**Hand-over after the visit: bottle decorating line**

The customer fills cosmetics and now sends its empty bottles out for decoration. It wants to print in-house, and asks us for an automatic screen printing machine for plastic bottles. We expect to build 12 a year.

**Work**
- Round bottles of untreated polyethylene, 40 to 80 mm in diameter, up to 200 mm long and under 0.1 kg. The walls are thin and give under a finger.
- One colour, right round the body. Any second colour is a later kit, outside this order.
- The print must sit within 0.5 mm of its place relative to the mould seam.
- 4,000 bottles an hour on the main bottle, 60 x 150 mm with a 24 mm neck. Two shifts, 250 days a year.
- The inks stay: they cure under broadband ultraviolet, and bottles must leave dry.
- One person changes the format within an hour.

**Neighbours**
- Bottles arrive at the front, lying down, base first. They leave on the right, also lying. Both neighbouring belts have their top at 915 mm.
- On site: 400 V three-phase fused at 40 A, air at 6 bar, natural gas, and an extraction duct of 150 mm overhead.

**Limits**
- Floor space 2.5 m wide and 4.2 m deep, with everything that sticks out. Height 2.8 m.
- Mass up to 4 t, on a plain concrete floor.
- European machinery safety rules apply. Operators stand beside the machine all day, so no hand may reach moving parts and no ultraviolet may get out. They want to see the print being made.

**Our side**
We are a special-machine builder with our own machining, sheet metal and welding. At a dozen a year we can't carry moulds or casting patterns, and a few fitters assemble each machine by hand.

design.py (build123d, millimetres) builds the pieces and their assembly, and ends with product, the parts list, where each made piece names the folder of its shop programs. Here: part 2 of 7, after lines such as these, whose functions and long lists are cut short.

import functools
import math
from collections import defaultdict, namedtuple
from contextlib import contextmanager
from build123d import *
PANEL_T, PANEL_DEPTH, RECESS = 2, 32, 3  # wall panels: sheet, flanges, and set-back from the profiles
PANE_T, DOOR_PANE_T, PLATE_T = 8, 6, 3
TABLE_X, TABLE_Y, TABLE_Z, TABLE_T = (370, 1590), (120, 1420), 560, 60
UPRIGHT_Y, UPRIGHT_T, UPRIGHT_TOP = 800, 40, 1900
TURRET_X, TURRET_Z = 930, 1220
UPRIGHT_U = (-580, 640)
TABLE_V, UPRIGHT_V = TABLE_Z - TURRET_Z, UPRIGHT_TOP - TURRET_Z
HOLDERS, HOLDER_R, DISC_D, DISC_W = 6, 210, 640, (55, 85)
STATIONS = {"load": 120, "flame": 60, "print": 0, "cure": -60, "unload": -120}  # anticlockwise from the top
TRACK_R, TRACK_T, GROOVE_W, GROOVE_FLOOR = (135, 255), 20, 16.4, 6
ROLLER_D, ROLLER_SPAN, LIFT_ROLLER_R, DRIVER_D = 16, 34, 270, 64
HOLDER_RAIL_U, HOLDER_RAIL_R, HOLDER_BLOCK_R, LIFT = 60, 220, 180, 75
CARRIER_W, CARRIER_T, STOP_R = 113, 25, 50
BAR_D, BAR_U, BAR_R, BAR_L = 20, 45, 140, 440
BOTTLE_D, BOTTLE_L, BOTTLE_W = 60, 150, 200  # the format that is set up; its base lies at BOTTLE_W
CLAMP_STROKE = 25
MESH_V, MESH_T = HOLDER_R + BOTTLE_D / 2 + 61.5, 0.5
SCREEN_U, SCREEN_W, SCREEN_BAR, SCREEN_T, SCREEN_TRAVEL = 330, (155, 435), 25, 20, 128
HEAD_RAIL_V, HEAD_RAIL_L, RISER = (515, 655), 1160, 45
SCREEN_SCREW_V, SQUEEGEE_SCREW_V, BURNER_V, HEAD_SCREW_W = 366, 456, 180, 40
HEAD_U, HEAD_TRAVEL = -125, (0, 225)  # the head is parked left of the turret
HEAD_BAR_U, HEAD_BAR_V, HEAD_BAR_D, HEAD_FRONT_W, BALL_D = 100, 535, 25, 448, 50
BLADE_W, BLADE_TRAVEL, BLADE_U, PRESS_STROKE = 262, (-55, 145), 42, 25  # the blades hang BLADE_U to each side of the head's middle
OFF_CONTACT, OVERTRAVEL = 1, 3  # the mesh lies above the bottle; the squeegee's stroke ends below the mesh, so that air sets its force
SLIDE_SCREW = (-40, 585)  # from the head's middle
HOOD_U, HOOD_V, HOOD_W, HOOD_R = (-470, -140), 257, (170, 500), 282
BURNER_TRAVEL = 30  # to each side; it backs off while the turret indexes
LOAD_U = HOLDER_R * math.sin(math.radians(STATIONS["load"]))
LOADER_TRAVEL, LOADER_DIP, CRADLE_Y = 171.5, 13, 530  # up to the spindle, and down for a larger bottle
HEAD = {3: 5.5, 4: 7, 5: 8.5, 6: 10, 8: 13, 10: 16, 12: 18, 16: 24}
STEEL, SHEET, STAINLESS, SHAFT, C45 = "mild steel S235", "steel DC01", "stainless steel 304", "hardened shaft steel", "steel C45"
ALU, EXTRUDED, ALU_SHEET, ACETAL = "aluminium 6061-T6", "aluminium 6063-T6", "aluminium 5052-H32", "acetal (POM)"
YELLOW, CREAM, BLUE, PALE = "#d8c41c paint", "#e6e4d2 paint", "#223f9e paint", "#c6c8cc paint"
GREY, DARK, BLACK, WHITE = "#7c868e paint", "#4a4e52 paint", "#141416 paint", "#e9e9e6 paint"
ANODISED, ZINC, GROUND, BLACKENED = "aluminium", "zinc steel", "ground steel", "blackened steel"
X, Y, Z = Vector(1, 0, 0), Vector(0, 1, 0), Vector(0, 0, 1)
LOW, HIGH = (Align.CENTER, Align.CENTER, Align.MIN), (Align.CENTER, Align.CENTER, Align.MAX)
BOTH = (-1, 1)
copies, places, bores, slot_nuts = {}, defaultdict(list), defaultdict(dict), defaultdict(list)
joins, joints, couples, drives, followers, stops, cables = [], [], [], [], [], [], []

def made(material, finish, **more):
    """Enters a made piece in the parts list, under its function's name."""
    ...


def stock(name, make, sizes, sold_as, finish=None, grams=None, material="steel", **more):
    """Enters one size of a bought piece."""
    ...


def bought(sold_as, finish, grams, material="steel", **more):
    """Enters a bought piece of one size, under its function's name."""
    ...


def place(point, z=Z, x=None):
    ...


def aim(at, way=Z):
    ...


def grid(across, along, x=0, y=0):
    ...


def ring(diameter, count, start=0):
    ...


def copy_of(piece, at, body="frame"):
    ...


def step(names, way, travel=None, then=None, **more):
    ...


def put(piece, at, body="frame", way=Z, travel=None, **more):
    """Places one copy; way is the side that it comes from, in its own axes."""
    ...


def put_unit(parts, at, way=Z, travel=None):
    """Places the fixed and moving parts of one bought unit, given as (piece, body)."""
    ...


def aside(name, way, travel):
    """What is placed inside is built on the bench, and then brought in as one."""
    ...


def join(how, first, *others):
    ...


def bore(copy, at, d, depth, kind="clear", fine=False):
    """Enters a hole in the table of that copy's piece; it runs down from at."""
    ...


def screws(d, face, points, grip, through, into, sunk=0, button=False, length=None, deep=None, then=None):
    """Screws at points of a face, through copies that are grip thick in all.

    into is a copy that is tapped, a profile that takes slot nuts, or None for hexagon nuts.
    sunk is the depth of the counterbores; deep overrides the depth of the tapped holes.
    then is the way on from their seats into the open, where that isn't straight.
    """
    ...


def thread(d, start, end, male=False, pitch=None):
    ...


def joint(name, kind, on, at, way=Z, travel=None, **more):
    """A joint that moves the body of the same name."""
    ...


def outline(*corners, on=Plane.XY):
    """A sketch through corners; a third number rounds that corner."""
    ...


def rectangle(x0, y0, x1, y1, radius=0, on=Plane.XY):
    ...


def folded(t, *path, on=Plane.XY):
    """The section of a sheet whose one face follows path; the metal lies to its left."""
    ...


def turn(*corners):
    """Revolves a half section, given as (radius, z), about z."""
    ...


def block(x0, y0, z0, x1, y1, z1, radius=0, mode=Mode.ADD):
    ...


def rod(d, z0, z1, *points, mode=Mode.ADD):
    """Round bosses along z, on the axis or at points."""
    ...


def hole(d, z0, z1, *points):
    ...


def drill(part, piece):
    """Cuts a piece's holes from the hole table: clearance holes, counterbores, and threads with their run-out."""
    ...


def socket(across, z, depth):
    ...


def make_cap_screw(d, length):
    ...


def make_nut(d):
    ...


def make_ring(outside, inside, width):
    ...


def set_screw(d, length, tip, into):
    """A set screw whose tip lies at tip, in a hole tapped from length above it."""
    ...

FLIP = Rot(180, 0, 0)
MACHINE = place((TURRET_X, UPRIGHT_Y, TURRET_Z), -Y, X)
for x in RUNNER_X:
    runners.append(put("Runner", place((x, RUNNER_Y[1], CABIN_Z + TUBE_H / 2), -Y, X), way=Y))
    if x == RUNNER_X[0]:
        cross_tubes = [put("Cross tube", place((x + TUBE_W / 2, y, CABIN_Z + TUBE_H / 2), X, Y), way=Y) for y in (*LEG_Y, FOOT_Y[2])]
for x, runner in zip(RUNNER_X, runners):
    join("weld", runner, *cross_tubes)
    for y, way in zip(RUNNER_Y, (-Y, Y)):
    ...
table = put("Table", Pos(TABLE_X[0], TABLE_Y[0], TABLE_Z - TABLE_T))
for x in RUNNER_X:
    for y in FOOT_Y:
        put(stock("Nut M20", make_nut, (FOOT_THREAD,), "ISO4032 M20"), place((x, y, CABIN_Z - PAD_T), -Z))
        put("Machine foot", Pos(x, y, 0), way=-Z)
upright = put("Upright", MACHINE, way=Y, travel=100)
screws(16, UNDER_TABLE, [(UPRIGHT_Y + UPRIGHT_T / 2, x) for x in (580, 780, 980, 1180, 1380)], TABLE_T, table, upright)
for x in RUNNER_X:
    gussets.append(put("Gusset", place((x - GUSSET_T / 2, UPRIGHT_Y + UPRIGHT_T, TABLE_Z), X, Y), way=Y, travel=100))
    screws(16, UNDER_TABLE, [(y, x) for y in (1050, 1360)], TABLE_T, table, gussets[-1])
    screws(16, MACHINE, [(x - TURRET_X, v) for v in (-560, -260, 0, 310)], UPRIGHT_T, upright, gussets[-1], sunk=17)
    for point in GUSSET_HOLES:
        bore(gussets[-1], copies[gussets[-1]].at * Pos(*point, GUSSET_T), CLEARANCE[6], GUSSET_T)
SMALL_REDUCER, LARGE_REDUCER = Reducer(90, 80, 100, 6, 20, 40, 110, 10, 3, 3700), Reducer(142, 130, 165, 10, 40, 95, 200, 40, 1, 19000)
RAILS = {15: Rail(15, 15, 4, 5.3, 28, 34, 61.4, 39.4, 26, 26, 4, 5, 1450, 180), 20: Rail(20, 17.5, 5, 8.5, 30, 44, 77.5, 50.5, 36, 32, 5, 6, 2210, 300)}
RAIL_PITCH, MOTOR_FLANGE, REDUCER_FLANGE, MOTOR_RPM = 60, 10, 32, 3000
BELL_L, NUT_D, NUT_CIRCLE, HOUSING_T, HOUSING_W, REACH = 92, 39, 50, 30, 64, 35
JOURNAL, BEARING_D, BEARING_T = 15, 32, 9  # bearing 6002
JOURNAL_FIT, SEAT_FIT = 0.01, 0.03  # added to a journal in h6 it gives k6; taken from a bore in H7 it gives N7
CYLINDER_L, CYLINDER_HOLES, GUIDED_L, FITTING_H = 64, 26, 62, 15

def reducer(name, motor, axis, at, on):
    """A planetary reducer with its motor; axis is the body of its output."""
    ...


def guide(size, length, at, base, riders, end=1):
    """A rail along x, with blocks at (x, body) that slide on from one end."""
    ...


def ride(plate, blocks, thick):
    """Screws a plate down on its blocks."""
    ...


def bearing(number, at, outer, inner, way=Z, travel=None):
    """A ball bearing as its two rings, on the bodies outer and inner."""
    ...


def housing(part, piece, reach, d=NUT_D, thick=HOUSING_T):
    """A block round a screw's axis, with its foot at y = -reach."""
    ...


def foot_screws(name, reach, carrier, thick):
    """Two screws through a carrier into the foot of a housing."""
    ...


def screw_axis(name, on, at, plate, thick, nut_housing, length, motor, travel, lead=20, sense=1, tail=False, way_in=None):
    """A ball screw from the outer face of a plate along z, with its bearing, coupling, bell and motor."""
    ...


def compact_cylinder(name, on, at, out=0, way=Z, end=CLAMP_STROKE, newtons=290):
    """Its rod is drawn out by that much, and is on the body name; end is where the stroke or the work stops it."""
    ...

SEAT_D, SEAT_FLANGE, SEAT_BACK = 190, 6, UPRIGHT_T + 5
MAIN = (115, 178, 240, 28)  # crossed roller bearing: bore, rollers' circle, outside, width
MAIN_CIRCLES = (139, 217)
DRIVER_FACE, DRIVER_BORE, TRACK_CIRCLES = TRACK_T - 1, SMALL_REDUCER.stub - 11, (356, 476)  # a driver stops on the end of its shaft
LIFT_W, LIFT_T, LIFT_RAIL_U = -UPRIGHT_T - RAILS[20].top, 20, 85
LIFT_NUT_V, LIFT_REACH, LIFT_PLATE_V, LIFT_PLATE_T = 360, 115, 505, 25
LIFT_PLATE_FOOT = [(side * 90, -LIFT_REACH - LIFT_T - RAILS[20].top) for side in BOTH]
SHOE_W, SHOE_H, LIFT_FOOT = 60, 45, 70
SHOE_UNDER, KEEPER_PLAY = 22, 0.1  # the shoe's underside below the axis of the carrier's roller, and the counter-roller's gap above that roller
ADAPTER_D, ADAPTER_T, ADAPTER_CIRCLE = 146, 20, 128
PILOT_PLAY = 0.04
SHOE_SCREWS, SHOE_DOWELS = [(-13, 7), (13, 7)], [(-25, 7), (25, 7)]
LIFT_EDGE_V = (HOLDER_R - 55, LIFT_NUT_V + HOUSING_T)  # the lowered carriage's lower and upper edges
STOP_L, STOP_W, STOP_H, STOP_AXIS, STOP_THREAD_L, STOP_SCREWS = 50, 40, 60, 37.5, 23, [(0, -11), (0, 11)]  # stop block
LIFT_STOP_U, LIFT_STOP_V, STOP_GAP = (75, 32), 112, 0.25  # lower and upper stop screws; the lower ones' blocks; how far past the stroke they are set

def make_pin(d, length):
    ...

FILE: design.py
@made(ALU, ANODISED)
def make_lift_nut_housing():
    with BuildPart() as part:
        block(-HOUSING_W / 2, -LIFT_REACH, 0, HOUSING_W / 2, 40 - LIFT_REACH, LIFT_FOOT - HOUSING_T)  # heel, against prying
        housing(part, "Lift nut housing", LIFT_REACH)
    return part.part


@made(STEEL, CREAM)
def make_lift_drive_plate():
    """Its foot is ground square, to keep the screw parallel to the rails."""
    with BuildPart() as part:
        extrude(outline(*LIFT_PLATE_FOOT, (60, 60, 20), (-60, 60, 20)), amount=LIFT_PLATE_T)
        drill(part, "Lift drive plate")
    return part.part


@made(ALU, ANODISED)
def make_stop_block():
    """It stands on z = 0; the thread in its end takes a stop screw or a buffer."""
    with BuildPart() as part:
        block(-STOP_L / 2, -STOP_W / 2, 0, STOP_L / 2, STOP_W / 2, STOP_H)
        drill(part, "Stop block")
    return part.part


def stop_block(at, base, thick, length, sunk=0, way=Z):
    """A stop block, screwed on through its base; gives the mouth of its thread."""
    name, mouth = put("Stop block", at, copies[base].body, way, STOP_W + 5), at * place((STOP_L / 2, 0, STOP_AXIS), X)
    screws(8, at * Pos(0, 0, -thick) * FLIP, STOP_SCREWS, thick, base, name, sunk, length=length, deep=STOP_THREAD_L)
    bore(name, mouth, 8, STOP_THREAD_L, "tap")
    return mouth


def stop_screw(mouth, length, out):
    """An M8 screw with a lock nut; its head stands so far out from the mouth of its hole."""
    put(stock("Nut M8", make_nut, (8,), "ISO4032 M8"), mouth)
    put(stock(f"Cap screw M8x{length}", make_cap_screw, (8, length), f"ISO4762 M8x{length}"), mouth * Pos(0, 0, out))


@bought("cam follower KR16, 16 x 11, stud M6", GROUND, 20, threads=[thread(6, (0, 0, -8), (0, 0, -16), True)])
def make_cam_follower():  # its stud and ring are drawn as one
    with BuildPart() as part:
        turn((0, -16), (3, -16), (3, 0), (6, 0), (6, 0.6), (ROLLER_D / 2, 0.6), (ROLLER_D / 2, 11.6), (6, 11.6), (6, 12.2), (0, 12.2))
        socket(4, 12.2, 4)
    return part.part


def cam_follower(into, stud):
    bore(into, stud, 6, 9, "ream")  # for the plain part of the stud
    bore(into, stud * Pos(0, 0, -8), 6, 10, "tap")
    return put("Cam follower", stud, copies[into].body)


GROOVED_PIN = stock("Grooved pin 5x50", make_pin, (5, 50), "grooved pin ISO 8740 5 x 50, 5.2 over its grooves", "bright steel", 8)


def spin_drive(name, piece, at, on, back):
    """Reducer, motor and slotted driver of one station; at lies on the upright's face."""
    case, output = reducer("Spin reducer", "Servo", name, at * Pos(0, 0, back), on)
    if piece == "Print driver":
        coupling = put("Driver coupling", at, name, travel=40)
        slot = put(piece, at, name, travel=40)
        join("clamp", coupling, output, slot)
        return case, slot
    slot = put(piece, at, name, travel=40)
    bore(slot, at * place((0, DRIVER_D / 2, back + 24), Y), 8, DRIVER_D / 2 - 8, "tap")
    set_screw(8, 12, at * place((0, SMALL_REDUCER.shaft / 2 - 1, back + 24), Y), slot)
    return case, slot


drivers, BEHIND = {}, MACHINE * Pos(0, 0, -UPRIGHT_T)
for name in ("flame", "cure"):
    at = MACHINE * Rot(0, 0, STATIONS[name]) * Pos(0, HOLDER_R, 0)
    back = at * Pos(0, 0, -UPRIGHT_T)
    with aside(f"{name} spin drive", Y, 80):
        case, drivers[name] = spin_drive(f"{name} spin", "Station driver", at, "frame", -UPRIGHT_T - ADAPTER_T)
        adapter = put("Reducer adapter", back, travel=90)
        screws(6, back, ring(SMALL_REDUCER.circle, 4, 45), ADAPTER_T, adapter, case, sunk=7)
    screws(8, back * Pos(0, 0, -ADAPTER_T) * FLIP, ring(ADAPTER_CIRCLE, 4, 20), ADAPTER_T, adapter, upright, length=40)
lift_blocks = [name for u in BOTH for name in guide(20, 270, BEHIND * place((u * LIFT_RAIL_U, 290, 0), -Z, Y), upright, [(-90, "lift"), (5, "lift")])]
for side in BOTH:  # the carriage lands on their heads before the print driver's bellows is strained
    mouth = stop_block(BEHIND * place((side * LIFT_STOP_U[0], LIFT_STOP_V, 0), -Z, Y), upright, UPRIGHT_T, 50, sunk=9)
    stop_screw(mouth, 25, LIFT_EDGE_V[0] - STOP_GAP - 8 - LIFT_STOP_V - STOP_L / 2)
at = MACHINE * Pos(0, HOLDER_R, 0)
with aside("lift carriage", Y, 120):
    lift = put("Lift carriage", at * Pos(0, 0, LIFT_W), "lift")
    lift_nut = put("Lift nut housing", MACHINE * place((0, LIFT_NUT_V, LIFT_W - LIFT_T - LIFT_REACH), -Y, -X), "lift", way=Y)
    screws(8, MACHINE * Pos(0, LIFT_NUT_V + HOUSING_T - LIFT_FOOT / 2, LIFT_W), grid(40, LIFT_FOOT - 26), LIFT_T, lift, lift_nut, sunk=9, length=40)
    shoe = put("Lift shoe", MACHINE * Pos(0, LIFT_ROLLER_R, 0), "lift")
    back = MACHINE * Pos(0, LIFT_ROLLER_R, LIFT_W - LIFT_T) * FLIP
    screws(8, back, SHOE_SCREWS, LIFT_T, lift, shoe, sunk=9)
    for point in SHOE_DOWELS:  # the shoe is set on a gauge in the reducer's seat, and then reamed and pinned
        bore(lift, back * Pos(*point), 5, LIFT_T, "ream")
        bore(shoe, back * Pos(*point, -LIFT_T), 5, 33, "ream")
        join("press", put(GROOVED_PIN, back * Pos(*point, -50), "lift"), lift, shoe)
    cam_follower(shoe, MACHINE * Pos(0, LIFT_ROLLER_R + ROLLER_D + KEEPER_PLAY, GROOVE_FLOOR))  # the counter-roller brakes the holder as it rises, and draws it down again
ride(lift, lift_blocks, LIFT_T)
at = MACHINE * place((0, LIFT_PLATE_V, LIFT_W - LIFT_T - LIFT_REACH), -Y, -X)
plate = put("Lift drive plate", at, way=Y)
screws(10, MACHINE, [(u, LIFT_PLATE_V - LIFT_PLATE_T / 2) for u in (-65, 0, 65)], UPRIGHT_T, upright, plate, sunk=11, length=50)
for side in BOTH:  # the carriage meets their tips before the holder meets its own stop
    mouth = MACHINE * place((side * LIFT_STOP_U[1], LIFT_PLATE_V, LIFT_W - LIFT_T / 2), Y)
    bore(plate, mouth, 8, LIFT_PLATE_T, "tap")
    stop_screw(mouth, 50, LIFT_EDGE_V[1] + LIFT + STOP_GAP + 50 - LIFT_PLATE_V)
# The lift's whole stroke is for the slimmest bottle; the recipe ends it at the mesh, with this format at PRINT_LIFT.
screw_axis("lift", "frame", at, plate, LIFT_PLATE_T, lift_nut, 165, "Braked servo", (0, LIFT), lead=10, sense=-1)
at = MACHINE * Pos(0, HOLDER_R, 0)
with aside("print spin drive", Y, 120):
    case, drivers["print"] = spin_drive("print spin", "Print driver", at, "lift", LIFT_W - LIFT_T)
screws(6, at * Pos(0, 0, LIFT_W), ring(SMALL_REDUCER.circle, 4, 45), LIFT_T, lift, case, sunk=7)


# ---------------------------------------------------------------- short slides: loader, unloader and burner

SLIDE_T, ARM_T, ARM_OFF, DRIVE_PLATE_T = 20, 15, 50, 20
SLIDE_TOP = RAILS[20].top + SLIDE_T
LOADER_X, BURNER_X, BURNER_U = 173, 172, -255  # carriages along their screws; the burner's face
CRADLE_Z, CRADLE_L = 907, 60  # at rest its V lies 1.5 under a bottle that slides in
BURNER_SIDE, BURNER_DEPTH, BURNER_W = 30, 40, (BLADE_W - 76, BLADE_W + 76)
ARM_ROOT = UPRIGHT_U[0] - DRIVE_PLATE_T + BURNER_X


@made(ALU, YELLOW)
def make_slide_carriage():
    with BuildPart() as part:
        block(-85, -64, 0, 85, 36, SLIDE_T, 6)
        drill(part, "Slide carriage")
    return part.part


@made(ALU, YELLOW)
def make_loader_arm():
    top, out = CRADLE_Z - TABLE_Z + TABLE_T - LOADER_X, UPRIGHT_Y - CRADLE_Y - SLIDE_TOP
    with BuildPart() as part:
        extrude(outline((-80, 0), (0, 0), (0, out - 25, 20), (top, out - 25), (top, out + 25), (-25, out + 25, 20), (-80, out - 80, 20)), amount=ARM_T)
        drill(part, "Loader arm")
    return part.part


@made(STAINLESS, "stainless steel")
def make_cradle():
    with BuildPart() as part:
        extrude(folded(PANEL_T, (-27, 18.2), (-8.8, 0), (8.8, 0), (27, 18.2)), amount=CRADLE_L / 2, both=True)
        drill(part, "Cradle")
    return part.part


@made(ALU, YELLOW)
def make_burner_arm():
    """It is the floor of the hood."""
    edge, front = BURNER_U - ARM_ROOT, HOOD_W[1] - SLIDE_TOP - PANEL_T
    with BuildPart() as part:
        extrude(outline((-80, 0), (35, 0), (edge, 135, 20), (edge, front), (HOOD_U[0] - ARM_ROOT, front), (-80, 200, 40)), amount=ARM_T)
        drill(part, "Burner arm")
    return part.part


def drive_plate(part, piece, axis_w):
    """On the upright's edge; x runs toward the operator from the screw's axis."""
    block(-axis_w - UPRIGHT_T, -57, 0, 62, 57, DRIVE_PLATE_T, 6)
    drill(part, piece)


@made(STEEL, CREAM)
def make_head_drive_plate():
    with BuildPart() as part:
        drive_plate(part, "Head drive plate", HEAD_SCREW_W)
    return part.part


@made(STEEL, CREAM)
def make_burner_drive_plate():
    with BuildPart() as part:
        drive_plate(part, "Burner drive plate", SLIDE_TOP + REACH)
    return part.part


def edge_plate(piece, edges, side, v, w):
    at = MACHINE * place((edges[side] + BOTH[side] * DRIVE_PLATE_T, v, w), X * -BOTH[side], Z)
    plate = put(piece, at, way=-Z)
    screws(10, at * FLIP, [(-w - UPRIGHT_T / 2, y) for y in (-44, 44)], DRIVE_PLATE_T, plate, upright)
    return plate, at


def short_slide(name, at, rail, middle, arm_piece):
    """One rail along x, and a carriage with its arm; rail is (start, length)."""
    blocks = guide(20, rail[1], at * Pos(rail[0] + rail[1] / 2, 0, 0), upright, [(middle - rail[0] - rail[1] / 2 + 45 * k, name) for k in BOTH], -1 if name == "burner" else 1)
    screws(8, at, [(sum(rail) + 8, 16)], 0, [], upright, length=16)  # its head keeps the blocks on the rail
    at = at * Pos(middle, 0, RAILS[20].top)
    with aside(f"{name} carriage", aim(at), 40):
        carriage = put("Slide carriage", at, name)
        nut_housing = put("Nut housing", at * place((HOUSING_T / 2, 0, SLIDE_T + REACH), X, Y), name, way=Y)
        foot_screws(nut_housing, REACH, carriage, SLIDE_T)
        arm = put(arm_piece, at * place((0, ARM_T / 2 - ARM_OFF, SLIDE_T), -Y, X), name, way=Y)
        screws(6, at * FLIP, [(x, ARM_OFF) for x in (-65, -15)], SLIDE_T, carriage, arm, sunk=7)
    ride(carriage, blocks, SLIDE_T)
    return nut_housing, arm


for name, side in (("loader", -1), ("unloader", 1)):
    at = MACHINE * place((round(side * LOAD_U) - ARM_OFF, TABLE_V - TABLE_T, 0), Z, Y)
    nut_housing, arm = short_slide(name, at, (70, 360), LOADER_X, "Loader arm")
    screw_axis(name, "frame", at * place((0, 0, SLIDE_TOP + REACH), X, -Y), table, TABLE_T, nut_housing, 380, "Small braked servo", (-LOADER_DIP, LOADER_TRAVEL))
    at = place((TURRET_X + round(side * LOAD_U), CRADLE_Y, CRADLE_Z), -Y, X)
    cradle = put("Cradle", at, name, way=Y)
    screws(4, at * place((0, PANEL_T, 0), Y, Z), [(-14, 0), (14, 0)], PANEL_T, cradle, arm, button=True)
at = MACHINE * Pos(UPRIGHT_U[0] - DRIVE_PLATE_T, BURNER_V, 0)
nut_housing, burner_arm = short_slide("burner", at, (22, 270), BURNER_X, "Burner arm")  # its rail runs up to the drive plate, which stops the carriage
plate, at = edge_plate("Burner drive plate", UPRIGHT_U, 0, BURNER_V, SLIDE_TOP + REACH)
screw_axis("burner", "frame", at, plate, DRIVE_PLATE_T, nut_housing, 230, "Servo", (-BURNER_TRAVEL, BURNER_TRAVEL))


# ---------------------------------------------------------------- turret

HUB_D, HUB_SPIGOT, HUB_W = 160, 80, (SEAT_FLANGE + 4, SEAT_FLANGE + MAIN[3])
NOTCH, COLUMN_D, COLUMN_W, UNION_W = 62, 60, 400, 610
LOCKING_D, LOCKING_L = 65, 38
UNION_PORTS = [(180 * (k % 2) + 14 * (k // 2) - 35, COLUMN_W + 75 + 11 * k) for k in range(2 * HOLDERS)]  # angle and w of each elbow
CROSSED = "bolted crossed roller bearing 115 x 240 x 28, sealed, static 135 kN"
UNION = "rotary union for air, 12 passages, 10 bar, 250 rpm, stud M16 with thread lock"  # the seals' drag would unscrew it


@made(C45, BLACKENED)
def make_bearing_seat():
    pilot, body, ring_r, rim = LARGE_REDUCER.pilot / 2, SEAT_D / 2 - PILOT_PLAY / 2, MAIN[2] / 2, TRACK_R[0] - PILOT_PLAY / 2
    with BuildPart() as part:
        turn((pilot + 1, -SEAT_BACK), (body - 1, -SEAT_BACK), (body, 1 - SEAT_BACK), (body, 0), (rim, 0), (rim, SEAT_FLANGE + 4), (rim - 1, SEAT_FLANGE + 5), (ring_r + 1, SEAT_FLANGE + 5),
             (ring_r, SEAT_FLANGE + 4), (ring_r, SEAT_FLANGE), (body, SEAT_FLANGE), (body, SEAT_FLANGE - 1.5), (pilot, SEAT_FLANGE - 1.5), (pilot, 1 - SEAT_BACK))
        drill(part, "Bearing seat")
    return part.part


@bought(CROSSED, GROUND, 3900)
def make_main_bearing_outer_ring():
    r, middle = MAIN[1] / 2 + 0.25, MAIN[3] / 2
    with BuildPart() as part:
        turn((r, 0), (MAIN[2] / 2, 0), (MAIN[2] / 2, MAIN[3]), (r, MAIN[3]), (r, middle + 8), (r + 8, middle), (r, middle - 8))
        drill(part, "Main bearing outer ring")
    return part.part


@bought(CROSSED, GROUND, 2900)
def make_main_bearing_inner_ring():
    r, middle = MAIN[1] / 2 - 0.25, MAIN[3] / 2
    with BuildPart() as part:
        turn((MAIN[0] / 2, 0), (r, 0), (r, middle - 8.25), (r + 8.25, middle), (r, middle + 8.25), (r, MAIN[3]), (MAIN[0] / 2, MAIN[3]))
        drill(part, "Main bearing inner ring")
    return part.part


@made(C45, BLACKENED)
def make_turret_hub():
    inside, spigot, top = LOCKING_D / 2, HUB_SPIGOT / 2 - 0.01, DISC_W[0] + 12
    with BuildPart() as part:
        turn((inside + 1, HUB_W[0]), (MAIN[0] / 2 - 1, HUB_W[0]), (MAIN[0] / 2, HUB_W[0] + 1), (MAIN[0] / 2, HUB_W[1]), (HUB_D / 2, HUB_W[1]), (HUB_D / 2, DISC_W[0]),
             (spigot, DISC_W[0]), (spigot, top - 1), (spigot - 1, top), (inside, top), (inside, HUB_W[0] + 1))
        drill(part, "Turret hub")
    return part.part


@bought("keyless locking assembly 40 x 65 x 38, clamp bush with eight screws M6, 1700 N m", "bright steel", 600)
def make_locking_assembly():
    with BuildPart() as part:
        rod(LOCKING_D, -LOCKING_L, 0)
        rod(HEAD[6], 0, 6, *ring((LOCKING_D + LARGE_REDUCER.shaft) / 2, 8))
        hole(LARGE_REDUCER.shaft, -LOCKING_L, 0)
    return part.part


@made(ALU, YELLOW)
def make_turret_disc():
    with BuildPart() as part:
        with BuildSketch():
            Circle(DISC_D / 2)
            Circle(HUB_SPIGOT / 2, mode=Mode.SUBTRACT)
            with PolarLocations(HOLDER_R + DISC_D / 4, HOLDERS, 90):  # ways for the spindle housings
                SlotCenterToCenter(DISC_D / 2, NOTCH, mode=Mode.SUBTRACT)
        extrude(amount=DISC_W[1] - DISC_W[0])
        drill(part, "Turret disc")
    return part.part


@made(ALU, YELLOW)
def make_turret_column():
    """Its collar stops the carriers just inside where the track holds them; its nose takes the rotary union."""
    collar, spigot, stop = CARRIER_W + CARRIER_T, HUB_SPIGOT / 2 - 0.01, STOP_R - 0.3
    with BuildPart() as part:
        turn((0, DISC_W[1] - 8), (spigot - 1, DISC_W[1] - 8), (spigot, DISC_W[1] - 7), (spigot, DISC_W[1]), (stop, DISC_W[1]), (stop, collar), (COLUMN_D / 2, collar), (COLUMN_D / 2, COLUMN_W), (0, COLUMN_W))
        drill(part, "Turret column")
    return part.part


@bought(UNION, "stainless steel", 1500, threads=[thread(16, (0, 0, COLUMN_W), (0, 0, COLUMN_W - 24), True)])
def make_union_rotor():
    with BuildPart() as part:
        turn((0, COLUMN_W - 24), (8, COLUMN_W - 24), (8, COLUMN_W), (40, COLUMN_W), (40, COLUMN_W + 40), (14, COLUMN_W + 40), (14, UNION_W - 10), (0, UNION_W - 10))
    return part.part


@bought(UNION, ANODISED, 900, "aluminium")
def make_union_stator():
    with BuildPart() as part:
        turn((14.1, COLUMN_W + 60), (30, COLUMN_W + 60), (30, UNION_W), (0, UNION_W), (0, UNION_W - 9.9), (14.1, UNION_W - 9.9))
        with Locations(*[Rot(0, 0, angle) * place((28, 0, w), X) for angle, w in UNION_PORTS]):  # push-in elbows
            Cylinder(5, 16, align=LOW)
        drill(part, "Union stator")
    return part.part


@made(STEEL, DARK)
def make_torque_arm():
    with BuildPart() as part:
        extrude(folded(4, (0, TURRET_Z - TABLE_Z + 32), (0, 0), (60, 0)), amount=25, both=True)
        drill(part, "Torque arm")
    return part.part


seat = put("Bearing seat", MACHINE)
track = put("Roller track", MACHINE)
screws(8, MACHINE * Pos(0, 0, TRACK_T), [point for circle in TRACK_CIRCLES for point in ring(circle, 6)], TRACK_T, track, upright, sunk=9)
with aside("turret drive", Y, 120):
    case, output = reducer("Turret reducer", "Turret braked servo", "turret", MACHINE * Pos(0, 0, -SEAT_BACK), "frame")
for point in ring(LARGE_REDUCER.circle, 4):  # each passes beside the motor and its sockets
    screws(10, MACHINE * Pos(*point, -SEAT_BACK - REDUCER_FLANGE) * FLIP, [(0, 0)], REDUCER_FLANGE, case, seat, then=Y * 650 + X * 80 * (abs(point[0]) < 1))
at = MACHINE * Pos(0, 0, SEAT_FLANGE)
outer, inner = put_unit([("Main bearing outer ring", "frame"), ("Main bearing inner ring", "turret")], at)
screws(8, at * Pos(0, 0, MAIN[3]), ring(MAIN_CIRCLES[1], 12), MAIN[3] + SEAT_FLANGE, [outer, seat], upright, sunk=8.6)
hub = put("Turret hub", MACHINE, "turret")
DISC_FACE, holder_blocks = MACHINE * Pos(0, 0, DISC_W[1]), []
with aside("turret disc", -Y, 40):
    disc = put("Turret disc", MACHINE * Pos(0, 0, DISC_W[0]), "turret")
    for k in range(HOLDERS):
        face = DISC_FACE * Rot(0, 0, k * 360 / HOLDERS)
        holder_blocks.append([guide(15, 150, face * place((side * HOLDER_RAIL_U, HOLDER_RAIL_R, 0), Z, Y), disc, [(HOLDER_BLOCK_R - HOLDER_RAIL_R, f"carrier {k + 1}")])[0] for side in BOTH])
        screws(6, face, [(HOLDER_RAIL_U + 13, HOLDER_BLOCK_R + RAILS[15].length / 2 + LIFT + HEAD[6] / 2 + 0.3)], 0, [], disc, length=20)  # outer stop
screws(8, DISC_FACE, ring(MAIN_CIRCLES[0], 12), DISC_W[1] - HUB_W[1], [disc, hub], inner, sunk=9, length=60, deep=MAIN[3])
join("clamp", put("Locking assembly", MACHINE * Pos(0, 0, LARGE_REDUCER.stub - SEAT_BACK), "turret", travel=90), hub, output)
column = put("Turret column", MACHINE, "turret", travel=20)
screws(6, MACHINE * Pos(0, 0, CARRIER_W + CARRIER_T), ring(88, 6), CARRIER_W + CARRIER_T - DISC_W[1], column, disc)


# ---------------------------------------------------------------- bottle holders

HOUSING_D, SPINDLE_W, FLANGE_W = 58, (46, 148), CARRIER_W + CARRIER_T  # spindle housing: ends, and underside of its flange
DOG_W, CONE_W, CONE_D, SPINDLE_BEARING_D = (21, 36), (155, 185), (24, 21), 42
CONE_PLAY = 0.04  # across the chuck's taper, when its floor lies on the spindle's nose
CHUCK_W, CHUCK_SLOT, CHUCK_SLOT_W = SPINDLE_W[1] + 2, 28, CONE_W[0] + 2  # the chuck's back, and the width and floor of its slot
COLLAR_D, COLLAR_W, FLATS = 44, SPINDLE_W[1] + 1, CHUCK_SLOT - CONE_PLAY  # the spindle's collar, its back, and its drive flats
HEEL_D, HEEL_L, NECK_D, MOUTH_D = 52, 8, 24, 20
NECK_W = BOTTLE_W + BOTTLE_L
TAIL_W, TAIL_T, CLAMP_OUT, BRIDGE_T = NECK_W + 15, 30, 23, 20
BRIDGE_W = TAIL_W + TAIL_T + CLAMP_OUT + 6 + CYLINDER_L
BARS = [(side * BAR_U, BAR_R - HOLDER_R) for side in BOTH]  # from the spindle
EJECTOR_W, EJECTOR_L, EJECTOR_STROKE, EJECTOR_PIN = BOTTLE_W - 1, 43, 10, 5.5
EJECTOR = "long spring plunger M12 x 43, stroke 10, 7 to 40 N, with locking patch"
BAR_SEAT, BAR_PLAY, BUSH_D, CONE_BEARING_D, PLUNGER_W = 20, 0.05, 23, 35, 173
POST_D, POST_SEAT, POST_V = 20, 14, LIFT_ROLLER_R - HOLDER_R
SWIVEL = "flanged rotary air inlet, one passage, stud M5, 4 mm tube, 10 bar, 1500 rpm"
SWIVEL_L, SWIVEL_SCREWS, CONE_END, BLOWER_U = 24, [(-12, -24), (12, -24)], TAIL_W + 18, -26


@made(ALU, YELLOW)
def make_holder_carrier():
    half = [(12, STOP_R), (12, 85, 10), (62, 122, 6), (79, 152, 6), (79, 212, 10), (46, 250, 10), (19, 254, 10), (19, LIFT_ROLLER_R + 19, 18)]
    half = [(u, r - HOLDER_R, *radius) for u, r, *radius in half]
    with BuildPart() as part:
        extrude(outline(*half, *[(-u, *rest) for u, *rest in half[::-1]]), amount=CARRIER_T)
        hole(HOUSING_D, 0, CARRIER_T)
        hole(POST_SEAT, 0, CARRIER_T, (0, POST_V))
        hole(BAR_D, CARRIER_T - BAR_SEAT, CARRIER_T, *BARS)
        drill(part, "Holder carrier")
    return part.part


@made(ALU, ANODISED)
def make_spindle_housing():
    (rear, front), r, seat = SPINDLE_W, HOUSING_D / 2 - 0.01, (SPINDLE_BEARING_D - SEAT_FIT) / 2
    with BuildPart() as part:
        turn((21.5, rear), (r - 0.5, rear), (r, rear + 0.5), (r, FLANGE_W), (41, FLANGE_W), (41, front - 0.5), (40.5, front), (21.5, front),
             (seat, front - 0.5), (seat, front - 12), (18, front - 12), (18, rear + 12), (seat, rear + 12), (seat, rear + 0.5))
        drill(part, "Spindle housing")
    return part.part


@made("alloy steel 42CrMo4", "bright steel", threads=[thread(20, (0, 0, DOG_W[1]), (0, 0, SPINDLE_W[0] - 2), True, 1)])
def make_spindle():
    """Its nose is the quick-fit cone, 1 in 10; two flats on the collar behind it drive the chuck."""
    rear, front = SPINDLE_W
    with BuildPart() as part:
        turn((0, DOG_W[0]), (7.5, DOG_W[0]), (8, DOG_W[0] + 0.5), (8, DOG_W[1]), (9.2, DOG_W[1]), (10, DOG_W[1] + 0.8), (10, rear - 2.5), (9.2, rear - 2.5), (9.2, rear - 0.5), (10, rear - 0.5),
             (10, front), (13, front), (13, COLLAR_W), (COLLAR_D / 2, COLLAR_W), (COLLAR_D / 2, CONE_W[0]), (CONE_D[0] / 2, CONE_W[0]), (CONE_D[1] / 2, CONE_W[1]), (0, CONE_W[1]))
        block(-FLATS / 2, -COLLAR_D, DOG_W[0] - 1, FLATS / 2, COLLAR_D, CONE_W[1] + 1, mode=Mode.INTERSECT)
        drill(part, "Spindle")
    return part.part


@made(C45, BLACKENED)
def make_spindle_dog():
    rear, front = DOG_W
    with BuildPart() as part:
        turn((8, rear), (25.5, rear), (26, rear + 0.5), (26, front - 0.5), (25.5, front), (8.5, front), (8, front - 0.5))
        drill(part, "Spindle dog")
    return part.part


@made(C45, BLACKENED)
def make_lift_post():
    """Its spigot sits in a seat that is bored in one set-up with the spindle housing's."""
    r, j, top = POST_D / 2, POST_SEAT / 2 - 0.01, FLANGE_W - 1
    with BuildPart() as part:
        turn((0, DOG_W[0]), (r - 0.5, DOG_W[0]), (r, DOG_W[0] + 0.5), (r, CARRIER_W), (j, CARRIER_W), (j, top - 0.5), (j - 0.5, top), (0, top))
        drill(part, "Lift post")
    return part.part


@made(ALU, ANODISED)
def make_base_chuck():
    """Its tapered recess centres the bottle's heel, and lets it go. It is of metal, as the lamp shines on its rim.

    Its floor takes the clamp's force on the spindle's nose, so that the cone only centres it and can't wedge; the slot in its back takes the torque.
    """
    rear, front, r = CHUCK_W, BOTTLE_W + HEEL_L, BOTTLE_D / 2 - 1
    taper = (CONE_D[0] - CONE_D[1]) / 2 / (CONE_W[1] - CONE_W[0])
    mouth, floor = (CONE_D[0] + CONE_PLAY) / 2 + (CONE_W[0] - rear) * taper, CONE_W[1]
    with BuildPart() as part:
        turn((mouth, rear), (r - 1, rear), (r, rear + 1), (r, front), (HEEL_D / 2 + 1.5, front), (HEEL_D / 2, BOTTLE_W), (8, BOTTLE_W), (8, floor), (mouth - (floor - rear) * taper, floor))
        block(-CHUCK_SLOT / 2, -BOTTLE_D, rear, CHUCK_SLOT / 2, BOTTLE_D, CHUCK_SLOT_W, mode=Mode.SUBTRACT)
        drill(part, "Base chuck")
    return part.part


@bought("ball plunger M8 x 16, 30 N, with thread lock", "stainless steel", 4, threads=[thread(8, (0, 0, 2), (0, 0, 17), True)])
def make_ball_plunger():  # its sleeve and ball are drawn as one
    with BuildPart() as part:
        turn((0, -0.8), (1.2, -0.5), (2, 0.5), (2, 2), (4, 2), (4, 17), (0, 17))
        socket(4, 17, 4)
    return part.part


@bought(EJECTOR, BLACKENED, 22, threads=[thread(12, (0, 0, 0), (0, 0, -EJECTOR_L), True)])
def make_ejector_sleeve():
    with BuildPart() as part:
        rod(12, -EJECTOR_L, 0)
        hole(EJECTOR_PIN, -30, 0)
    return part.part


@bought(EJECTOR, GROUND, 4)
def make_ejector_pin():
    with BuildPart() as part:
        rod(EJECTOR_PIN, -20, 0)
        chamfer(part.edges().sort_by(Axis.Z)[-1], 0.8)
    return part.part


@made(SHAFT, GROUND)
def make_holder_bar():
    with BuildPart() as part:
        rod(BAR_D, 0, BAR_L)
        chamfer(part.edges().filter_by(GeomType.CIRCLE), 0.8)
        drill(part, "Holder bar")
    return part.part


@made(ALU, YELLOW)
def make_tailstock():
    low = BAR_R - HOLDER_R
    half = [(63, low - 18, 17), (63, low + 18, 17), (24, low + 40, 20), (24, 24, 23)]
    with BuildPart() as part:
        extrude(outline(*half, *[(-u, *rest) for u, *rest in half[::-1]]), amount=TAIL_T)
        hole(CONE_BEARING_D - SEAT_FIT, 0, 16)
        hole(28, 0, TAIL_T)
        hole(BUSH_D, 0, TAIL_T, *BARS)
        drill(part, "Tailstock")
    return part.part

@made("stainless steel 303", "stainless steel")
def make_neck_cone():
    """Air goes through it and blows the bottle up, so that its wall stands up to the squeegee."""
    j = (JOURNAL + JOURNAL_FIT) / 2
    with BuildPart() as part:
        turn((0, NECK_W - 6), (MOUTH_D / 2 - 3, NECK_W - 6), (MOUTH_D / 2 + 3, NECK_W + 6), (MOUTH_D / 2 + 3, TAIL_W - 2), (10, TAIL_W - 2), (10, TAIL_W), (j, TAIL_W), (j, CONE_END - 0.5), (7, CONE_END), (0, CONE_END))
        drill(part, "Neck cone")
    return part.part


@bought(SWIVEL, ANODISED, 20, "aluminium")
def make_air_inlet_stator():
    with BuildPart() as part:
        extrude(outline((-18, -30, 5), (18, -30, 5), (18, 18, 17), (-18, 18, 17)), amount=4)
        rod(18, 0, SWIVEL_L)
        hole(8.1, 0, SWIVEL_L - 8)
        hole(4, 0, SWIVEL_L)
        drill(part, "Air inlet stator")
    return part.part


@bought(SWIVEL, "stainless steel", 10, threads=[thread(5, (0, 0, CONE_END - TAIL_W - TAIL_T), (0, 0, CONE_END - TAIL_W - TAIL_T - 6), True)])
def make_air_inlet_rotor():
    seat = CONE_END - TAIL_W - TAIL_T
    with BuildPart() as part:
        turn((1.25, seat - 6), (2.5, seat - 6), (2.5, seat), (4, seat), (4, SWIVEL_L - 8.5), (1.25, SWIVEL_L - 8.5))
    return part.part


@bought("miniature relieving air regulator 0.5 to 2 bar, with check valve for venting, stud M5", "black plastic", 30, "aluminium", threads=[thread(5, (0, 0, 0), (0, 0, -8), True)])
def make_bottle_regulator():
    with BuildPart() as part:
        turn((0, -8), (2.5, -8), (2.5, 0), (8, 0), (8, 22), (6, 22), (6, 35, 2), (0, 35))
    return part.part


@made(ALU, YELLOW)
def make_clamp_bridge():
    low = BAR_R - HOLDER_R
    with BuildPart() as part:
        block(-63, low - 20, 0, 63, low + 24, BRIDGE_T, 10)
        hole(BAR_D + BAR_PLAY, 0, BRIDGE_T, *BARS)
        drill(part, "Clamp bridge")
    return part.part


@bought("cosmetic bottle, HDPE, 60 x 150, neck 24", "white plastic", 28, "HDPE", prop=True)
def make_bottle():
    r, heel, shoulder = BOTTLE_D / 2, HEEL_D / 2, BOTTLE_L - 32
    with BuildPart() as part:
        turn((0, 0), (heel, 0), (heel, HEEL_L), (r, HEEL_L + 3), (r, shoulder, 12), (NECK_D / 2, BOTTLE_L - 16), (NECK_D / 2, BOTTLE_L), (MOUTH_D / 2, BOTTLE_L),
             (MOUTH_D / 2, BOTTLE_L - 17), (r - 1.2, shoulder - 0.6, 11), (r - 1.2, HEEL_L + 3.6), (heel - 1.2, HEEL_L + 0.6), (heel - 1.2, 1.2), (0, 1.2))
    return part.part


def holder(k):
    """Holder k stands k - 1 steps anticlockwise from the top."""
    carrier_body, spindle_body, clamp_body, cone_body = [f"{word} {k}" for word in ("carrier", "spindle", "clamp", "cone")]
    turned = MACHINE * Rot(0, 0, (k - 1) * 360 / HOLDERS)
    at = turned * Pos(0, HOLDER_R, 0)
    with aside(f"holder {k}", aim(at), 120):
        carrier = put("Holder carrier", at * Pos(0, 0, CARRIER_W), carrier_body)
        shell = put("Spindle housing", at, carrier_body)
        screws(5, at * Pos(0, 0, SPINDLE_W[1]), ring(70, 4, 180)[:3], SPINDLE_W[1] - FLANGE_W, shell, carrier)
        for w, way in ((SPINDLE_W[1] - 12, Z), (SPINDLE_W[0], -Z)):
            join("press", shell, bearing("7004", at * Pos(0, 0, w), carrier_body, spindle_body, way)[0])
        spindle = put("Spindle", at, spindle_body)
        lock = stock("Lock nut M20", make_ring, (27, 20, 8), "precision lock nut M20 x 1", BLACKENED, 20, threads=[thread(20, (0, 0, 0), (0, 0, 8), False, 1)])
        put(lock, at * Pos(0, 0, SPINDLE_W[0]) * FLIP, spindle_body, travel=30)
        dog = put("Spindle dog", at, spindle_body, -Z)
        mouth = at * place((0, 26, sum(DOG_W) / 2), Y)
        pin = put(GROOVED_PIN, mouth * Pos(0, 0, -51), spindle_body)
        for name in (dog, spindle):
            bore(name, mouth, 5, 52, "ream")
        join("press", pin, dog, spindle)
        post = put("Lift post", turned * Pos(0, LIFT_ROLLER_R, 0), carrier_body, -Z)
        put(stock("Large washer M8", make_ring, (24, 8.4, 2), "large washer ISO 7093 M8, 24 x 2", ZINC, 6), at * Pos(0, POST_V, FLANGE_W), carrier_body)
        screws(8, at * Pos(0, POST_V, FLANGE_W + 2), [(0, 0)], 3, [], post)
        rollers = []
        for into, u, r in ((dog, -ROLLER_SPAN / 2, HOLDER_R), (dog, ROLLER_SPAN / 2, HOLDER_R), (post, 0, LIFT_ROLLER_R)):
            rollers.append(cam_follower(into, turned * Pos(u, r, DOG_W[0]) * FLIP))
        bars = [put("Holder bar", at * Pos(*point, FLANGE_W - BAR_SEAT), carrier_body, travel=20) for point in BARS]
        for bar, point in zip(bars, BARS):
            screws(8, at * Pos(*point, CARRIER_W) * FLIP, [(0, 0)], CARRIER_T - BAR_SEAT, carrier, bar, length=25)
    ride(carrier, holder_blocks[k - 1], CARRIER_T)  # tightened at the print station, where the driver's slot, turned upright, centres it
    loaded = k != HOLDERS // 2 + 1  # the lowest holder has been unloaded
    # When the clamp opens, the ejector pushes the bottle out of the chuck; its pin is drawn where it stands, with no joint
    bore(spindle, at * Pos(0, 0, CONE_W[1]), 12, CONE_W[1] - EJECTOR_W + EJECTOR_L + 3, "tap")
    tip = BOTTLE_W if loaded else EJECTOR_W + EJECTOR_STROKE
    step([copy_of(piece, at * Pos(0, 0, w), spindle_body) for piece, w in (("Ejector sleeve", EJECTOR_W), ("Ejector pin", tip))], aim(at), EJECTOR_L)
    with aside(f"chuck {k}", aim(at), 60):
        chuck = put("Base chuck", at, spindle_body)
        bore(chuck, at * place((0, BOTTLE_D / 2 - 1, PLUNGER_W), Y), 8, 20, "tap")
    bore(spindle, at * place((0, 12, PLUNGER_W), Y), 4.5, 2.2)  # dimple for the plunger's ball
    put("Ball plunger", at * place((0, 10.6, PLUNGER_W), Y), spindle_body)  # the chuck is held by the ball, and pulls off by hand
    if loaded:
        put("Bottle", at * Pos(0, 0, BOTTLE_W), spindle_body, travel=20)
    with aside(f"tailstock {k}", aim(at), FLANGE_W + BAR_L - TAIL_W):
        pair = compact_cylinder(clamp_body, carrier_body, at * Pos(0, BAR_R - HOLDER_R, BRIDGE_W) * FLIP, CLAMP_OUT, end=CLAMP_OUT if loaded else CLAMP_STROKE)
        bridge = put("Clamp bridge", at * Pos(0, 0, BRIDGE_W), carrier_body)
        screws(5, at * Pos(0, BAR_R - HOLDER_R, BRIDGE_W + BRIDGE_T), grid(CYLINDER_HOLES, CYLINDER_HOLES), BRIDGE_T, bridge, pair[0], sunk=6, length=20)
        tailstock = put("Tailstock", at * Pos(0, 0, TAIL_W), clamp_body, -Z)
        screws(6, at * Pos(0, BAR_R - HOLDER_R, TAIL_W) * FLIP, [(0, 0)], TAIL_T, tailstock, pair[1], sunk=9, length=35)
        bush = stock("Wrapped bush", make_ring, (BUSH_D, BAR_D + 0.06, TAIL_T), "wrapped plain bush 20 x 23 x 30, PTFE lined", "bronze", 22)
        join("press", tailstock, *[put(bush, at * Pos(*point, TAIL_W), clamp_body, -Z) for point in BARS])
        outer, inner = bearing("3202", at * Pos(0, 0, TAIL_W), clamp_body, cone_body, -Z)
        join("press", tailstock, outer)
        cone, face = put("Neck cone", at, cone_body, -Z), at * Pos(0, 0, TAIL_W + TAIL_T)
        join("press", inner, cone)
        bore(cone, at * Pos(0, 0, CONE_END), 4, CONE_END - NECK_W + 6)
        bore(cone, at * Pos(0, 0, CONE_END), 5, 8, "tap")
        stator, _ = put_unit([("Air inlet stator", clamp_body), ("Air inlet rotor", cone_body)], face, travel=25)
        screws(4, face * Pos(0, 0, 4), SWIVEL_SCREWS, 4, stator, tailstock, length=12)
        edge = at * place((BLOWER_U, BAR_R - HOLDER_R + 24, BRIDGE_W + BRIDGE_T / 2), Y)
        bore(bridge, edge, 5, 10, "tap")
        put("Bottle regulator", edge, carrier_body)
    for u, v in BARS:
        bore(bridge, at * place((u, v + 24, BRIDGE_W + BRIDGE_T / 2), Y), 8, 17, "tap")
        set_screw(8, 12, at * place((u, v + BAR_D / 2, BRIDGE_W + BRIDGE_T / 2), Y), bridge)
    joint(carrier_body, "slide", "turret", at, Y, (0, LIFT))
    joint(spindle_body, "hinge", carrier_body, at)
    joint(cone_body, "hinge", clamp_body, at)
    # Away from the top, the track holds the carrier in, and not its weight
    followers.append({"joint": carrier_body, "between": [rollers[2], shoe], "toward": -1})
    driven_at = next((name for name in drivers if (STATIONS[name] - (k - 1) * 360 / HOLDERS) % 360 == 0), "print")
    if k == 1:  # at the print station its rollers lie in the driver's slot, as a dog clutch, and rise with it
        couples.append({"follows": spindle_body, "drive": "print spin", "ratio": 1, "between": [rollers[0], drivers["print"]]})
    else:
        followers.append({"joint": spindle_body, "between": [rollers[0], drivers[driven_at]], "pushed": True})
    return chuck


chucks = [holder(k) for k in range(1, HOLDERS + 1)]
union = put_unit([("Union rotor", "turret"), ("Union stator", "frame")], MACHINE, travel=30)
bore(column, MACHINE * Pos(0, 0, COLUMN_W), 16, 28, "tap")
at = place((TURRET_X, UPRIGHT_Y - UNION_W, TABLE_Z), -X, -Y)
arm = put("Torque arm", at, way=X)
screws(8, at * place((0, 4, 0), Y, X), [(38, -13), (38, 13)], 4, arm, table)
screws(5, MACHINE * Pos(0, 0, UNION_W + 4), [(0, -21), (0, 21)], 4, arm, union[1])


# ---------------------------------------------------------------- print head: rails and screen

PLATE_W = RISER + RAILS[20].top  # backs of the carriages
SIDE_U, SIDE_W, SIDE_T = 410, 78, 20  # the screen's side plates: middle, width, thickness
RELIEF = (13, 70)  # in the left plate's inner edge, for the end of the parked head's bar block
CROSS_V, CROSS_T = (370, 480), 20
CROSS_W = PLATE_W + SIDE_T + CROSS_T
CLAMP_U, CLAMP_WALL, CLAMP_V, CLAMP_L = SCREEN_U + 9, 6, (MESH_V - 6, MESH_V + 40), 300
SCREEN_MID = sum(SCREEN_W) / 2
SCREEN_SCREW_L, SQUEEGEE_SCREW_L = 440, 700
END_STOP_T, BUFFER_D, BUFFER_L, BUFFER_W = 35, 30, 18, PLATE_W + SIDE_T / 2
RATING_PLATE, RATING_AT, RATING_SCREWS = (185, 80), (385, 582), [(-5, 5), (60, 5)]


@made(STEEL, "bright steel")
def make_rail_riser():
    with BuildPart() as part:
        block(-HEAD_RAIL_L / 2, -RISER / 2, 0, HEAD_RAIL_L / 2, RISER / 2, RISER)
        drill(part, "Rail riser")
    return part.part


@made(ALU, ANODISED)
def make_end_stop():
    """On the end of a riser; x runs outward, and y toward the operator."""
    top = BUFFER_W + BUFFER_D / 2
    with BuildPart() as part:
        extrude(outline((0, 5), (END_STOP_T, 5), (END_STOP_T, top, 10), (BUFFER_L, top), (BUFFER_L, RISER, 9), (0, RISER)), amount=RISER / 2, both=True)
        drill(part, "End stop")
    return part.part


def make_buffer(d, length, stud):
    with BuildPart() as part:
        turn((0, -1.5 * stud + 1), (stud / 2, -1.5 * stud + 1), (stud / 2, 0), (d / 2, 0), (d / 2, length, d / 8), (0, length))
    return part.part


def buffer(d, length, stud, at, body):
    """A polyurethane buffer, screwed in by its stud."""
    threads = [thread(stud, (0, 0, 0), (0, 0, 1 - 1.5 * stud), True)]
    return put(stock(f"Buffer {d}x{length}", make_buffer, (d, length, stud), f"polyurethane buffer {d} x {length}, stud M{stud}", "black rubber", round(d * length / 18), "TPU", threads=threads), at, body, travel=1.5 * stud)


@made(STAINLESS, "stainless steel")
def make_rating_plate():
    with BuildPart() as part:
        block(-RATING_PLATE[0] / 2, -RATING_PLATE[1] / 2, 0, RATING_PLATE[0] / 2, RATING_PLATE[1] / 2, PANEL_T, 3)
        drill(part, "Rating plate")
    return part.part


def side_plate(part, piece, low):
    block(-SIDE_W / 2, low, 0, SIDE_W / 2, HEAD_RAIL_V[1] + 25, SIDE_T, 6)
    drill(part, piece)


@made(ALU, ANODISED)
def make_left_screen_plate():
    with BuildPart() as part:
        side_plate(part, "Left screen plate", CROSS_V[0])
        block(SIDE_W / 2 - RELIEF[0], HEAD_BAR_V - RELIEF[1] / 2, HEAD_T - 1, SIDE_W, HEAD_BAR_V + RELIEF[1] / 2, SIDE_T, 8, Mode.SUBTRACT)
    return part.part


@made(ALU, ANODISED)
def make_right_screen_plate():
    with BuildPart() as part:
        side_plate(part, "Right screen plate", SCREEN_SCREW_V - 36)
    return part.part


@made(ALU, CREAM)
def make_screen_cross_bar():
    with BuildPart() as part:
        block(-SIDE_U - SIDE_W / 2, CROSS_V[0], 0, SIDE_U + SIDE_W / 2, CROSS_V[1], CROSS_T, 6)
        drill(part, "Screen cross bar")
    return part.part


@made(ALU, YELLOW)
def make_screen_arm():
    low, front = MESH_V - 2, SCREEN_W[1] - 10
    with BuildPart() as part:
        extrude(outline((CROSS_W, CROSS_V[0] + 2), (CROSS_W + 45, low, 10), (front, low, 6), (front, CLAMP_V[1], 6), (CROSS_W + 90, CLAMP_V[1] + 12, 30), (CROSS_W + 25, CROSS_V[1] - 30, 10), (CROSS_W, CROSS_V[1] - 30)), amount=ARM_T)
        drill(part, "Screen arm")
    return part.part


@made(EXTRUDED, ANODISED)
def make_screen_clamp():
    """A channel that is open toward -x."""
    with BuildPart() as part:
        block(-36, CLAMP_V[0], -CLAMP_L / 2, 0, CLAMP_V[1], CLAMP_L / 2)
        block(-36, CLAMP_V[0] + CLAMP_WALL, -CLAMP_L / 2, -CLAMP_WALL, CLAMP_V[1] - CLAMP_WALL, CLAMP_L / 2, mode=Mode.SUBTRACT)
        drill(part, "Screen clamp")
    return part.part


@made(ALU, ANODISED)
def make_screen_frame():
    half = (SCREEN_W[1] - SCREEN_W[0]) / 2
    with BuildPart() as part:
        block(-SCREEN_U, -half, 0, SCREEN_U, half, SCREEN_T, 6)
        block(SCREEN_BAR - SCREEN_U, SCREEN_BAR - half, 0, SCREEN_U - SCREEN_BAR, half - SCREEN_BAR, SCREEN_T, 15, Mode.SUBTRACT)
    return part.part


@made("fabric", "#d9c98a fabric")
def make_screen_mesh():  # polyester mesh with its stencil, drawn as one sheet
    half = (SCREEN_W[1] - SCREEN_W[0]) / 2
    with BuildPart() as part:
        block(-SCREEN_U, -half, 0, SCREEN_U, half, MESH_T, 6)
    return part.part


@bought("clamping lever M6 x 25, 45 long", "black plastic", 35, "zinc", threads=[thread(6, (0, 0, 0), (0, 0, 25), True)])
def make_clamping_lever():
    with BuildPart() as part:
        turn((0, 0), (3, 0), (3, 25), (5, 25), (5, 29), (7, 29), (6.5, 47), (0, 48))
        extrude(outline((0, 36), (45, 50, 2), (44, 57, 2), (0, 46), on=Plane.XZ), amount=4, both=True)
    return part.part


head_blocks, screen_blocks = [], [[], []]
for v in HEAD_RAIL_V:
    riser = put("Rail riser", MACHINE * Pos(0, v, 0))
    screws(8, MACHINE * Pos(0, v, RISER), [(u, 0) for u in range(-480, 481, 4 * RAIL_PITCH)], RISER, riser, upright, sunk=9)
    blocks = guide(20, HEAD_RAIL_L, MACHINE * Pos(0, v, RISER), riser, [(-SIDE_U, "screen"), (HEAD_U - 55, "squeegee"), (HEAD_U + 55, "squeegee"), (SIDE_U, "screen")])
    head_blocks += blocks[1:3]
    screen_blocks = [screen_blocks[0] + blocks[:1], screen_blocks[1] + blocks[3:]]
for side in BOTH:  # the screen's side plates meet these 3 past the end of their travel
    at = MACHINE * place((side * HEAD_RAIL_L / 2, HEAD_RAIL_V[1], 0), Y * -side, X * side)
    with aside("left end stop" if side < 0 else "right end stop", X * side, 40):
        end_stop, pad = put("End stop", at), at * place((BUFFER_L, BUFFER_W, 0), -X)
        bore(end_stop, pad, 8, 14, "tap")
        buffer(BUFFER_D, BUFFER_L, 8, pad, "frame")
    screws(8, at * place((END_STOP_T, 32, 0), X, Z), [(-12, 0), (12, 0)], END_STOP_T, end_stop, riser)
at = MACHINE * Pos(*RATING_AT)
screws(6, at * Pos(0, 0, PANEL_T), RATING_SCREWS, PANEL_T, put("Rating plate", at), upright, button=True)
side_plates = []
for side, piece in enumerate(("Left screen plate", "Right screen plate")):
    with aside(piece.lower(), -Y, 100):
        side_plates.append(put(piece, MACHINE * Pos(BOTH[side] * SIDE_U, 0, PLATE_W), "screen"))
        if side:
            screen_nut = put("Nut housing", MACHINE * place((SIDE_U - HOUSING_T / 2, SCREEN_SCREW_V, HEAD_SCREW_W), -X, Y), "screen", way=Y)
            foot_screws(screen_nut, REACH, side_plates[1], SIDE_T)
    ride(side_plates[-1], screen_blocks[side], SIDE_T)


# ---------------------------------------------------------------- print head: squeegee carriage

HEAD_T, HEAD_V, HEAD_HALF = 15, (375, 820), 105
HEAD_STOP_V, HEAD_OVERRUN = 400, 3  # the carriage's stop blocks, and how far past its travel it meets their buffers
HEAD_FACE = PLATE_W + HEAD_T
HEAD_AT = MACHINE * Pos(HEAD_U, 0, 0)
BAR_BLOCK_T, CHEEK_U, CHEEK_T, CHEEK_V = 40, 85, 15, (600, 665, 745)
CHEEK_SCREWS = [(220, 652), (295, 652)]  # for the ties of the blades' air tubes
FRONT_T, BUSH = 15, (76, 68, 26, 51)  # housed bush: across, long, axis above its foot, high
TABLE_UNDER, SLIDE_PLATE_T = HEAD_BAR_V - BUSH[2] - 15, 15
SLIDE_REACH, SLIDE_SCREW_L = SLIDE_SCREW[1] - HEAD_BAR_V + BUSH[2], HEAD_FRONT_W + 3 - PLATE_W
YOKE_V = TABLE_UNDER - GUIDED_L - 15
BLADE_V, BLADE_L, BLADE_T, BLADE_H = MESH_V + MESH_T + PRESS_STROKE, 110, 6, 38
STEM_T, GRIP_T, PIVOT_V, BLADE_SCREW_V = 16, 10, 386, BLADE_V + 28
CHAIN = (35, 55, 61)  # thick, wide, and radius of its loop


@made(ALU, YELLOW)
def make_head_plate():
    with BuildPart() as part:
        block(-HEAD_HALF, HEAD_V[0], 0, HEAD_HALF, HEAD_V[1], HEAD_T, 8)
        drill(part, "Head plate")
    return part.part


@made(ALU, YELLOW)
def make_bar_block():
    with BuildPart() as part:
        block(-HEAD_BAR_U - 18, -24, 0, HEAD_BAR_U + 18, 20, BAR_BLOCK_T, 10)
        hole(HEAD_BAR_D, BAR_BLOCK_T - 24, BAR_BLOCK_T, (-HEAD_BAR_U, 0), (HEAD_BAR_U, 0))
        drill(part, "Bar block")
    return part.part


@made(SHAFT, GROUND)
def make_head_bar():
    with BuildPart() as part:
        rod(HEAD_BAR_D, HEAD_FACE + BAR_BLOCK_T - 24, HEAD_FRONT_W)
        chamfer(part.edges().filter_by(GeomType.CIRCLE), 0.8)
        drill(part, "Head bar")
    return part.part


def cheek(part, piece):
    low, front, root = CHEEK_V
    extrude(outline((HEAD_FACE, low), (HEAD_FRONT_W, low), (HEAD_FRONT_W, front), (HEAD_FACE + 130, front + 10, 40), (HEAD_FACE + 70, root, 20), (HEAD_FACE, root)), amount=CHEEK_T)
    drill(part, piece)


@made(ALU, YELLOW)
def make_left_head_cheek():
    with BuildPart() as part:
        cheek(part, "Left head cheek")
    return part.part


@made(ALU, YELLOW)
def make_right_head_cheek():
    with BuildPart() as part:
        cheek(part, "Right head cheek")
    return part.part


@made(ALU, YELLOW)
def make_head_front_plate():
    half = [(HEAD_BAR_U + 20, HEAD_BAR_V - 20, 15), (HEAD_BAR_U + 20, HEAD_BAR_V + 25, 15), (CHEEK_U + CHEEK_T, CHEEK_V[0] - 10, 15), (CHEEK_U + CHEEK_T, CHEEK_V[1], 5)]
    with BuildPart() as part:
        extrude(outline(*half, *[(-u, *rest) for u, *rest in half[::-1]]), amount=FRONT_T)
        hole(BEARING_D, 0, FRONT_T, SLIDE_SCREW)
        drill(part, "Head front plate")
    return part.part


@bought("ball knob 50, red, stud M10 x 30", "#c8544c plastic", 110, "bakelite", threads=[thread(10, (0, 0, 0), (0, 0, -30), True)])
def make_ball_knob():
    with BuildPart() as part:
        with Locations((0, 0, BALL_D / 2 - 3)):
            Sphere(BALL_D / 2)
        split(bisect_by=Plane.XY)
        rod(10, -30, 0)
    return part.part


@bought("linear ball bush 25 in a housing, sealed", ANODISED, 600, "aluminium")
def make_housed_bush():
    across, length, middle, high = BUSH
    with BuildPart() as part:
        half = [(across / 2, -middle), (across / 2, 12), (24, 12), (24, high - middle, 6)]
        extrude(outline(*half, *[(-u, *rest) for u, *rest in half[::-1]]), amount=length / 2, both=True)
        hole(HEAD_BAR_D + 0.05, -length, length)
        drill(part, "Housed bush")
    return part.part


@made(ALU, YELLOW)
def make_squeegee_slide():
    with BuildPart() as part:
        block(-HEAD_BAR_U - BUSH[0] / 2, -44, 0, HEAD_BAR_U + BUSH[0] / 2, 70, SLIDE_PLATE_T, 6)
        drill(part, "Squeegee slide")
    return part.part


@made(ALU, ANODISED)
def make_slide_nut_housing():
    with BuildPart() as part:
        housing(part, "Slide nut housing", SLIDE_REACH)
    return part.part


@made(SHEET, YELLOW)
def make_slide_guard():
    with BuildPart() as part:
        extrude(rectangle(-70, -105, 130, SLIDE_PLATE_T, 6), amount=PLATE_T)
        with BuildSketch():  # sight slots
            with Locations((40, -52), (105, -52)):
                SlotOverall(76, 14, 90)
        extrude(amount=PLATE_T, mode=Mode.SUBTRACT)
        drill(part, "Slide guard")
    return part.part


@made(ALU, ANODISED)
def make_blade_stem():
    with BuildPart() as part:
        half = [(14, PIVOT_V - 14, 6), (14, YOKE_V - 12, 6), (40, YOKE_V - 12), (40, YOKE_V)]
        extrude(outline(*half, *[(-w, *rest) for w, *rest in half[::-1]]), amount=STEM_T)
        drill(part, "Blade stem")
    return part.part


@made(ALU, ANODISED)
def make_blade_holder():
    low = BLADE_V + 16
    with BuildPart() as part:
        extrude(outline((-BLADE_L / 2, low, 3), (BLADE_L / 2, low, 3), (BLADE_L / 2 + 12, PIVOT_V + 14, 6), (-BLADE_L / 2 - 12, PIVOT_V + 14, 6)), amount=GRIP_T)
        drill(part, "Blade holder")
    return part.part


def blade(part, piece, low):
    """Its edge is a V on y = low."""
    extrude(outline((0.4, low), (BLADE_T / 2, low + 4), (BLADE_T / 2, BLADE_H), (-BLADE_T / 2, BLADE_H), (-BLADE_T / 2, low + 4), (-0.4, low)), amount=BLADE_L / 2, both=True)
    drill(part, piece)


@made("TPU", "#2f9e44 rubber")
def make_squeegee_blade():
    with BuildPart() as part:
        blade(part, "Squeegee blade", -OVERTRAVEL)
    return part.part


@made(EXTRUDED, ANODISED)
def make_flood_blade():
    with BuildPart() as part:
        blade(part, "Flood blade", 0)
    return part.part
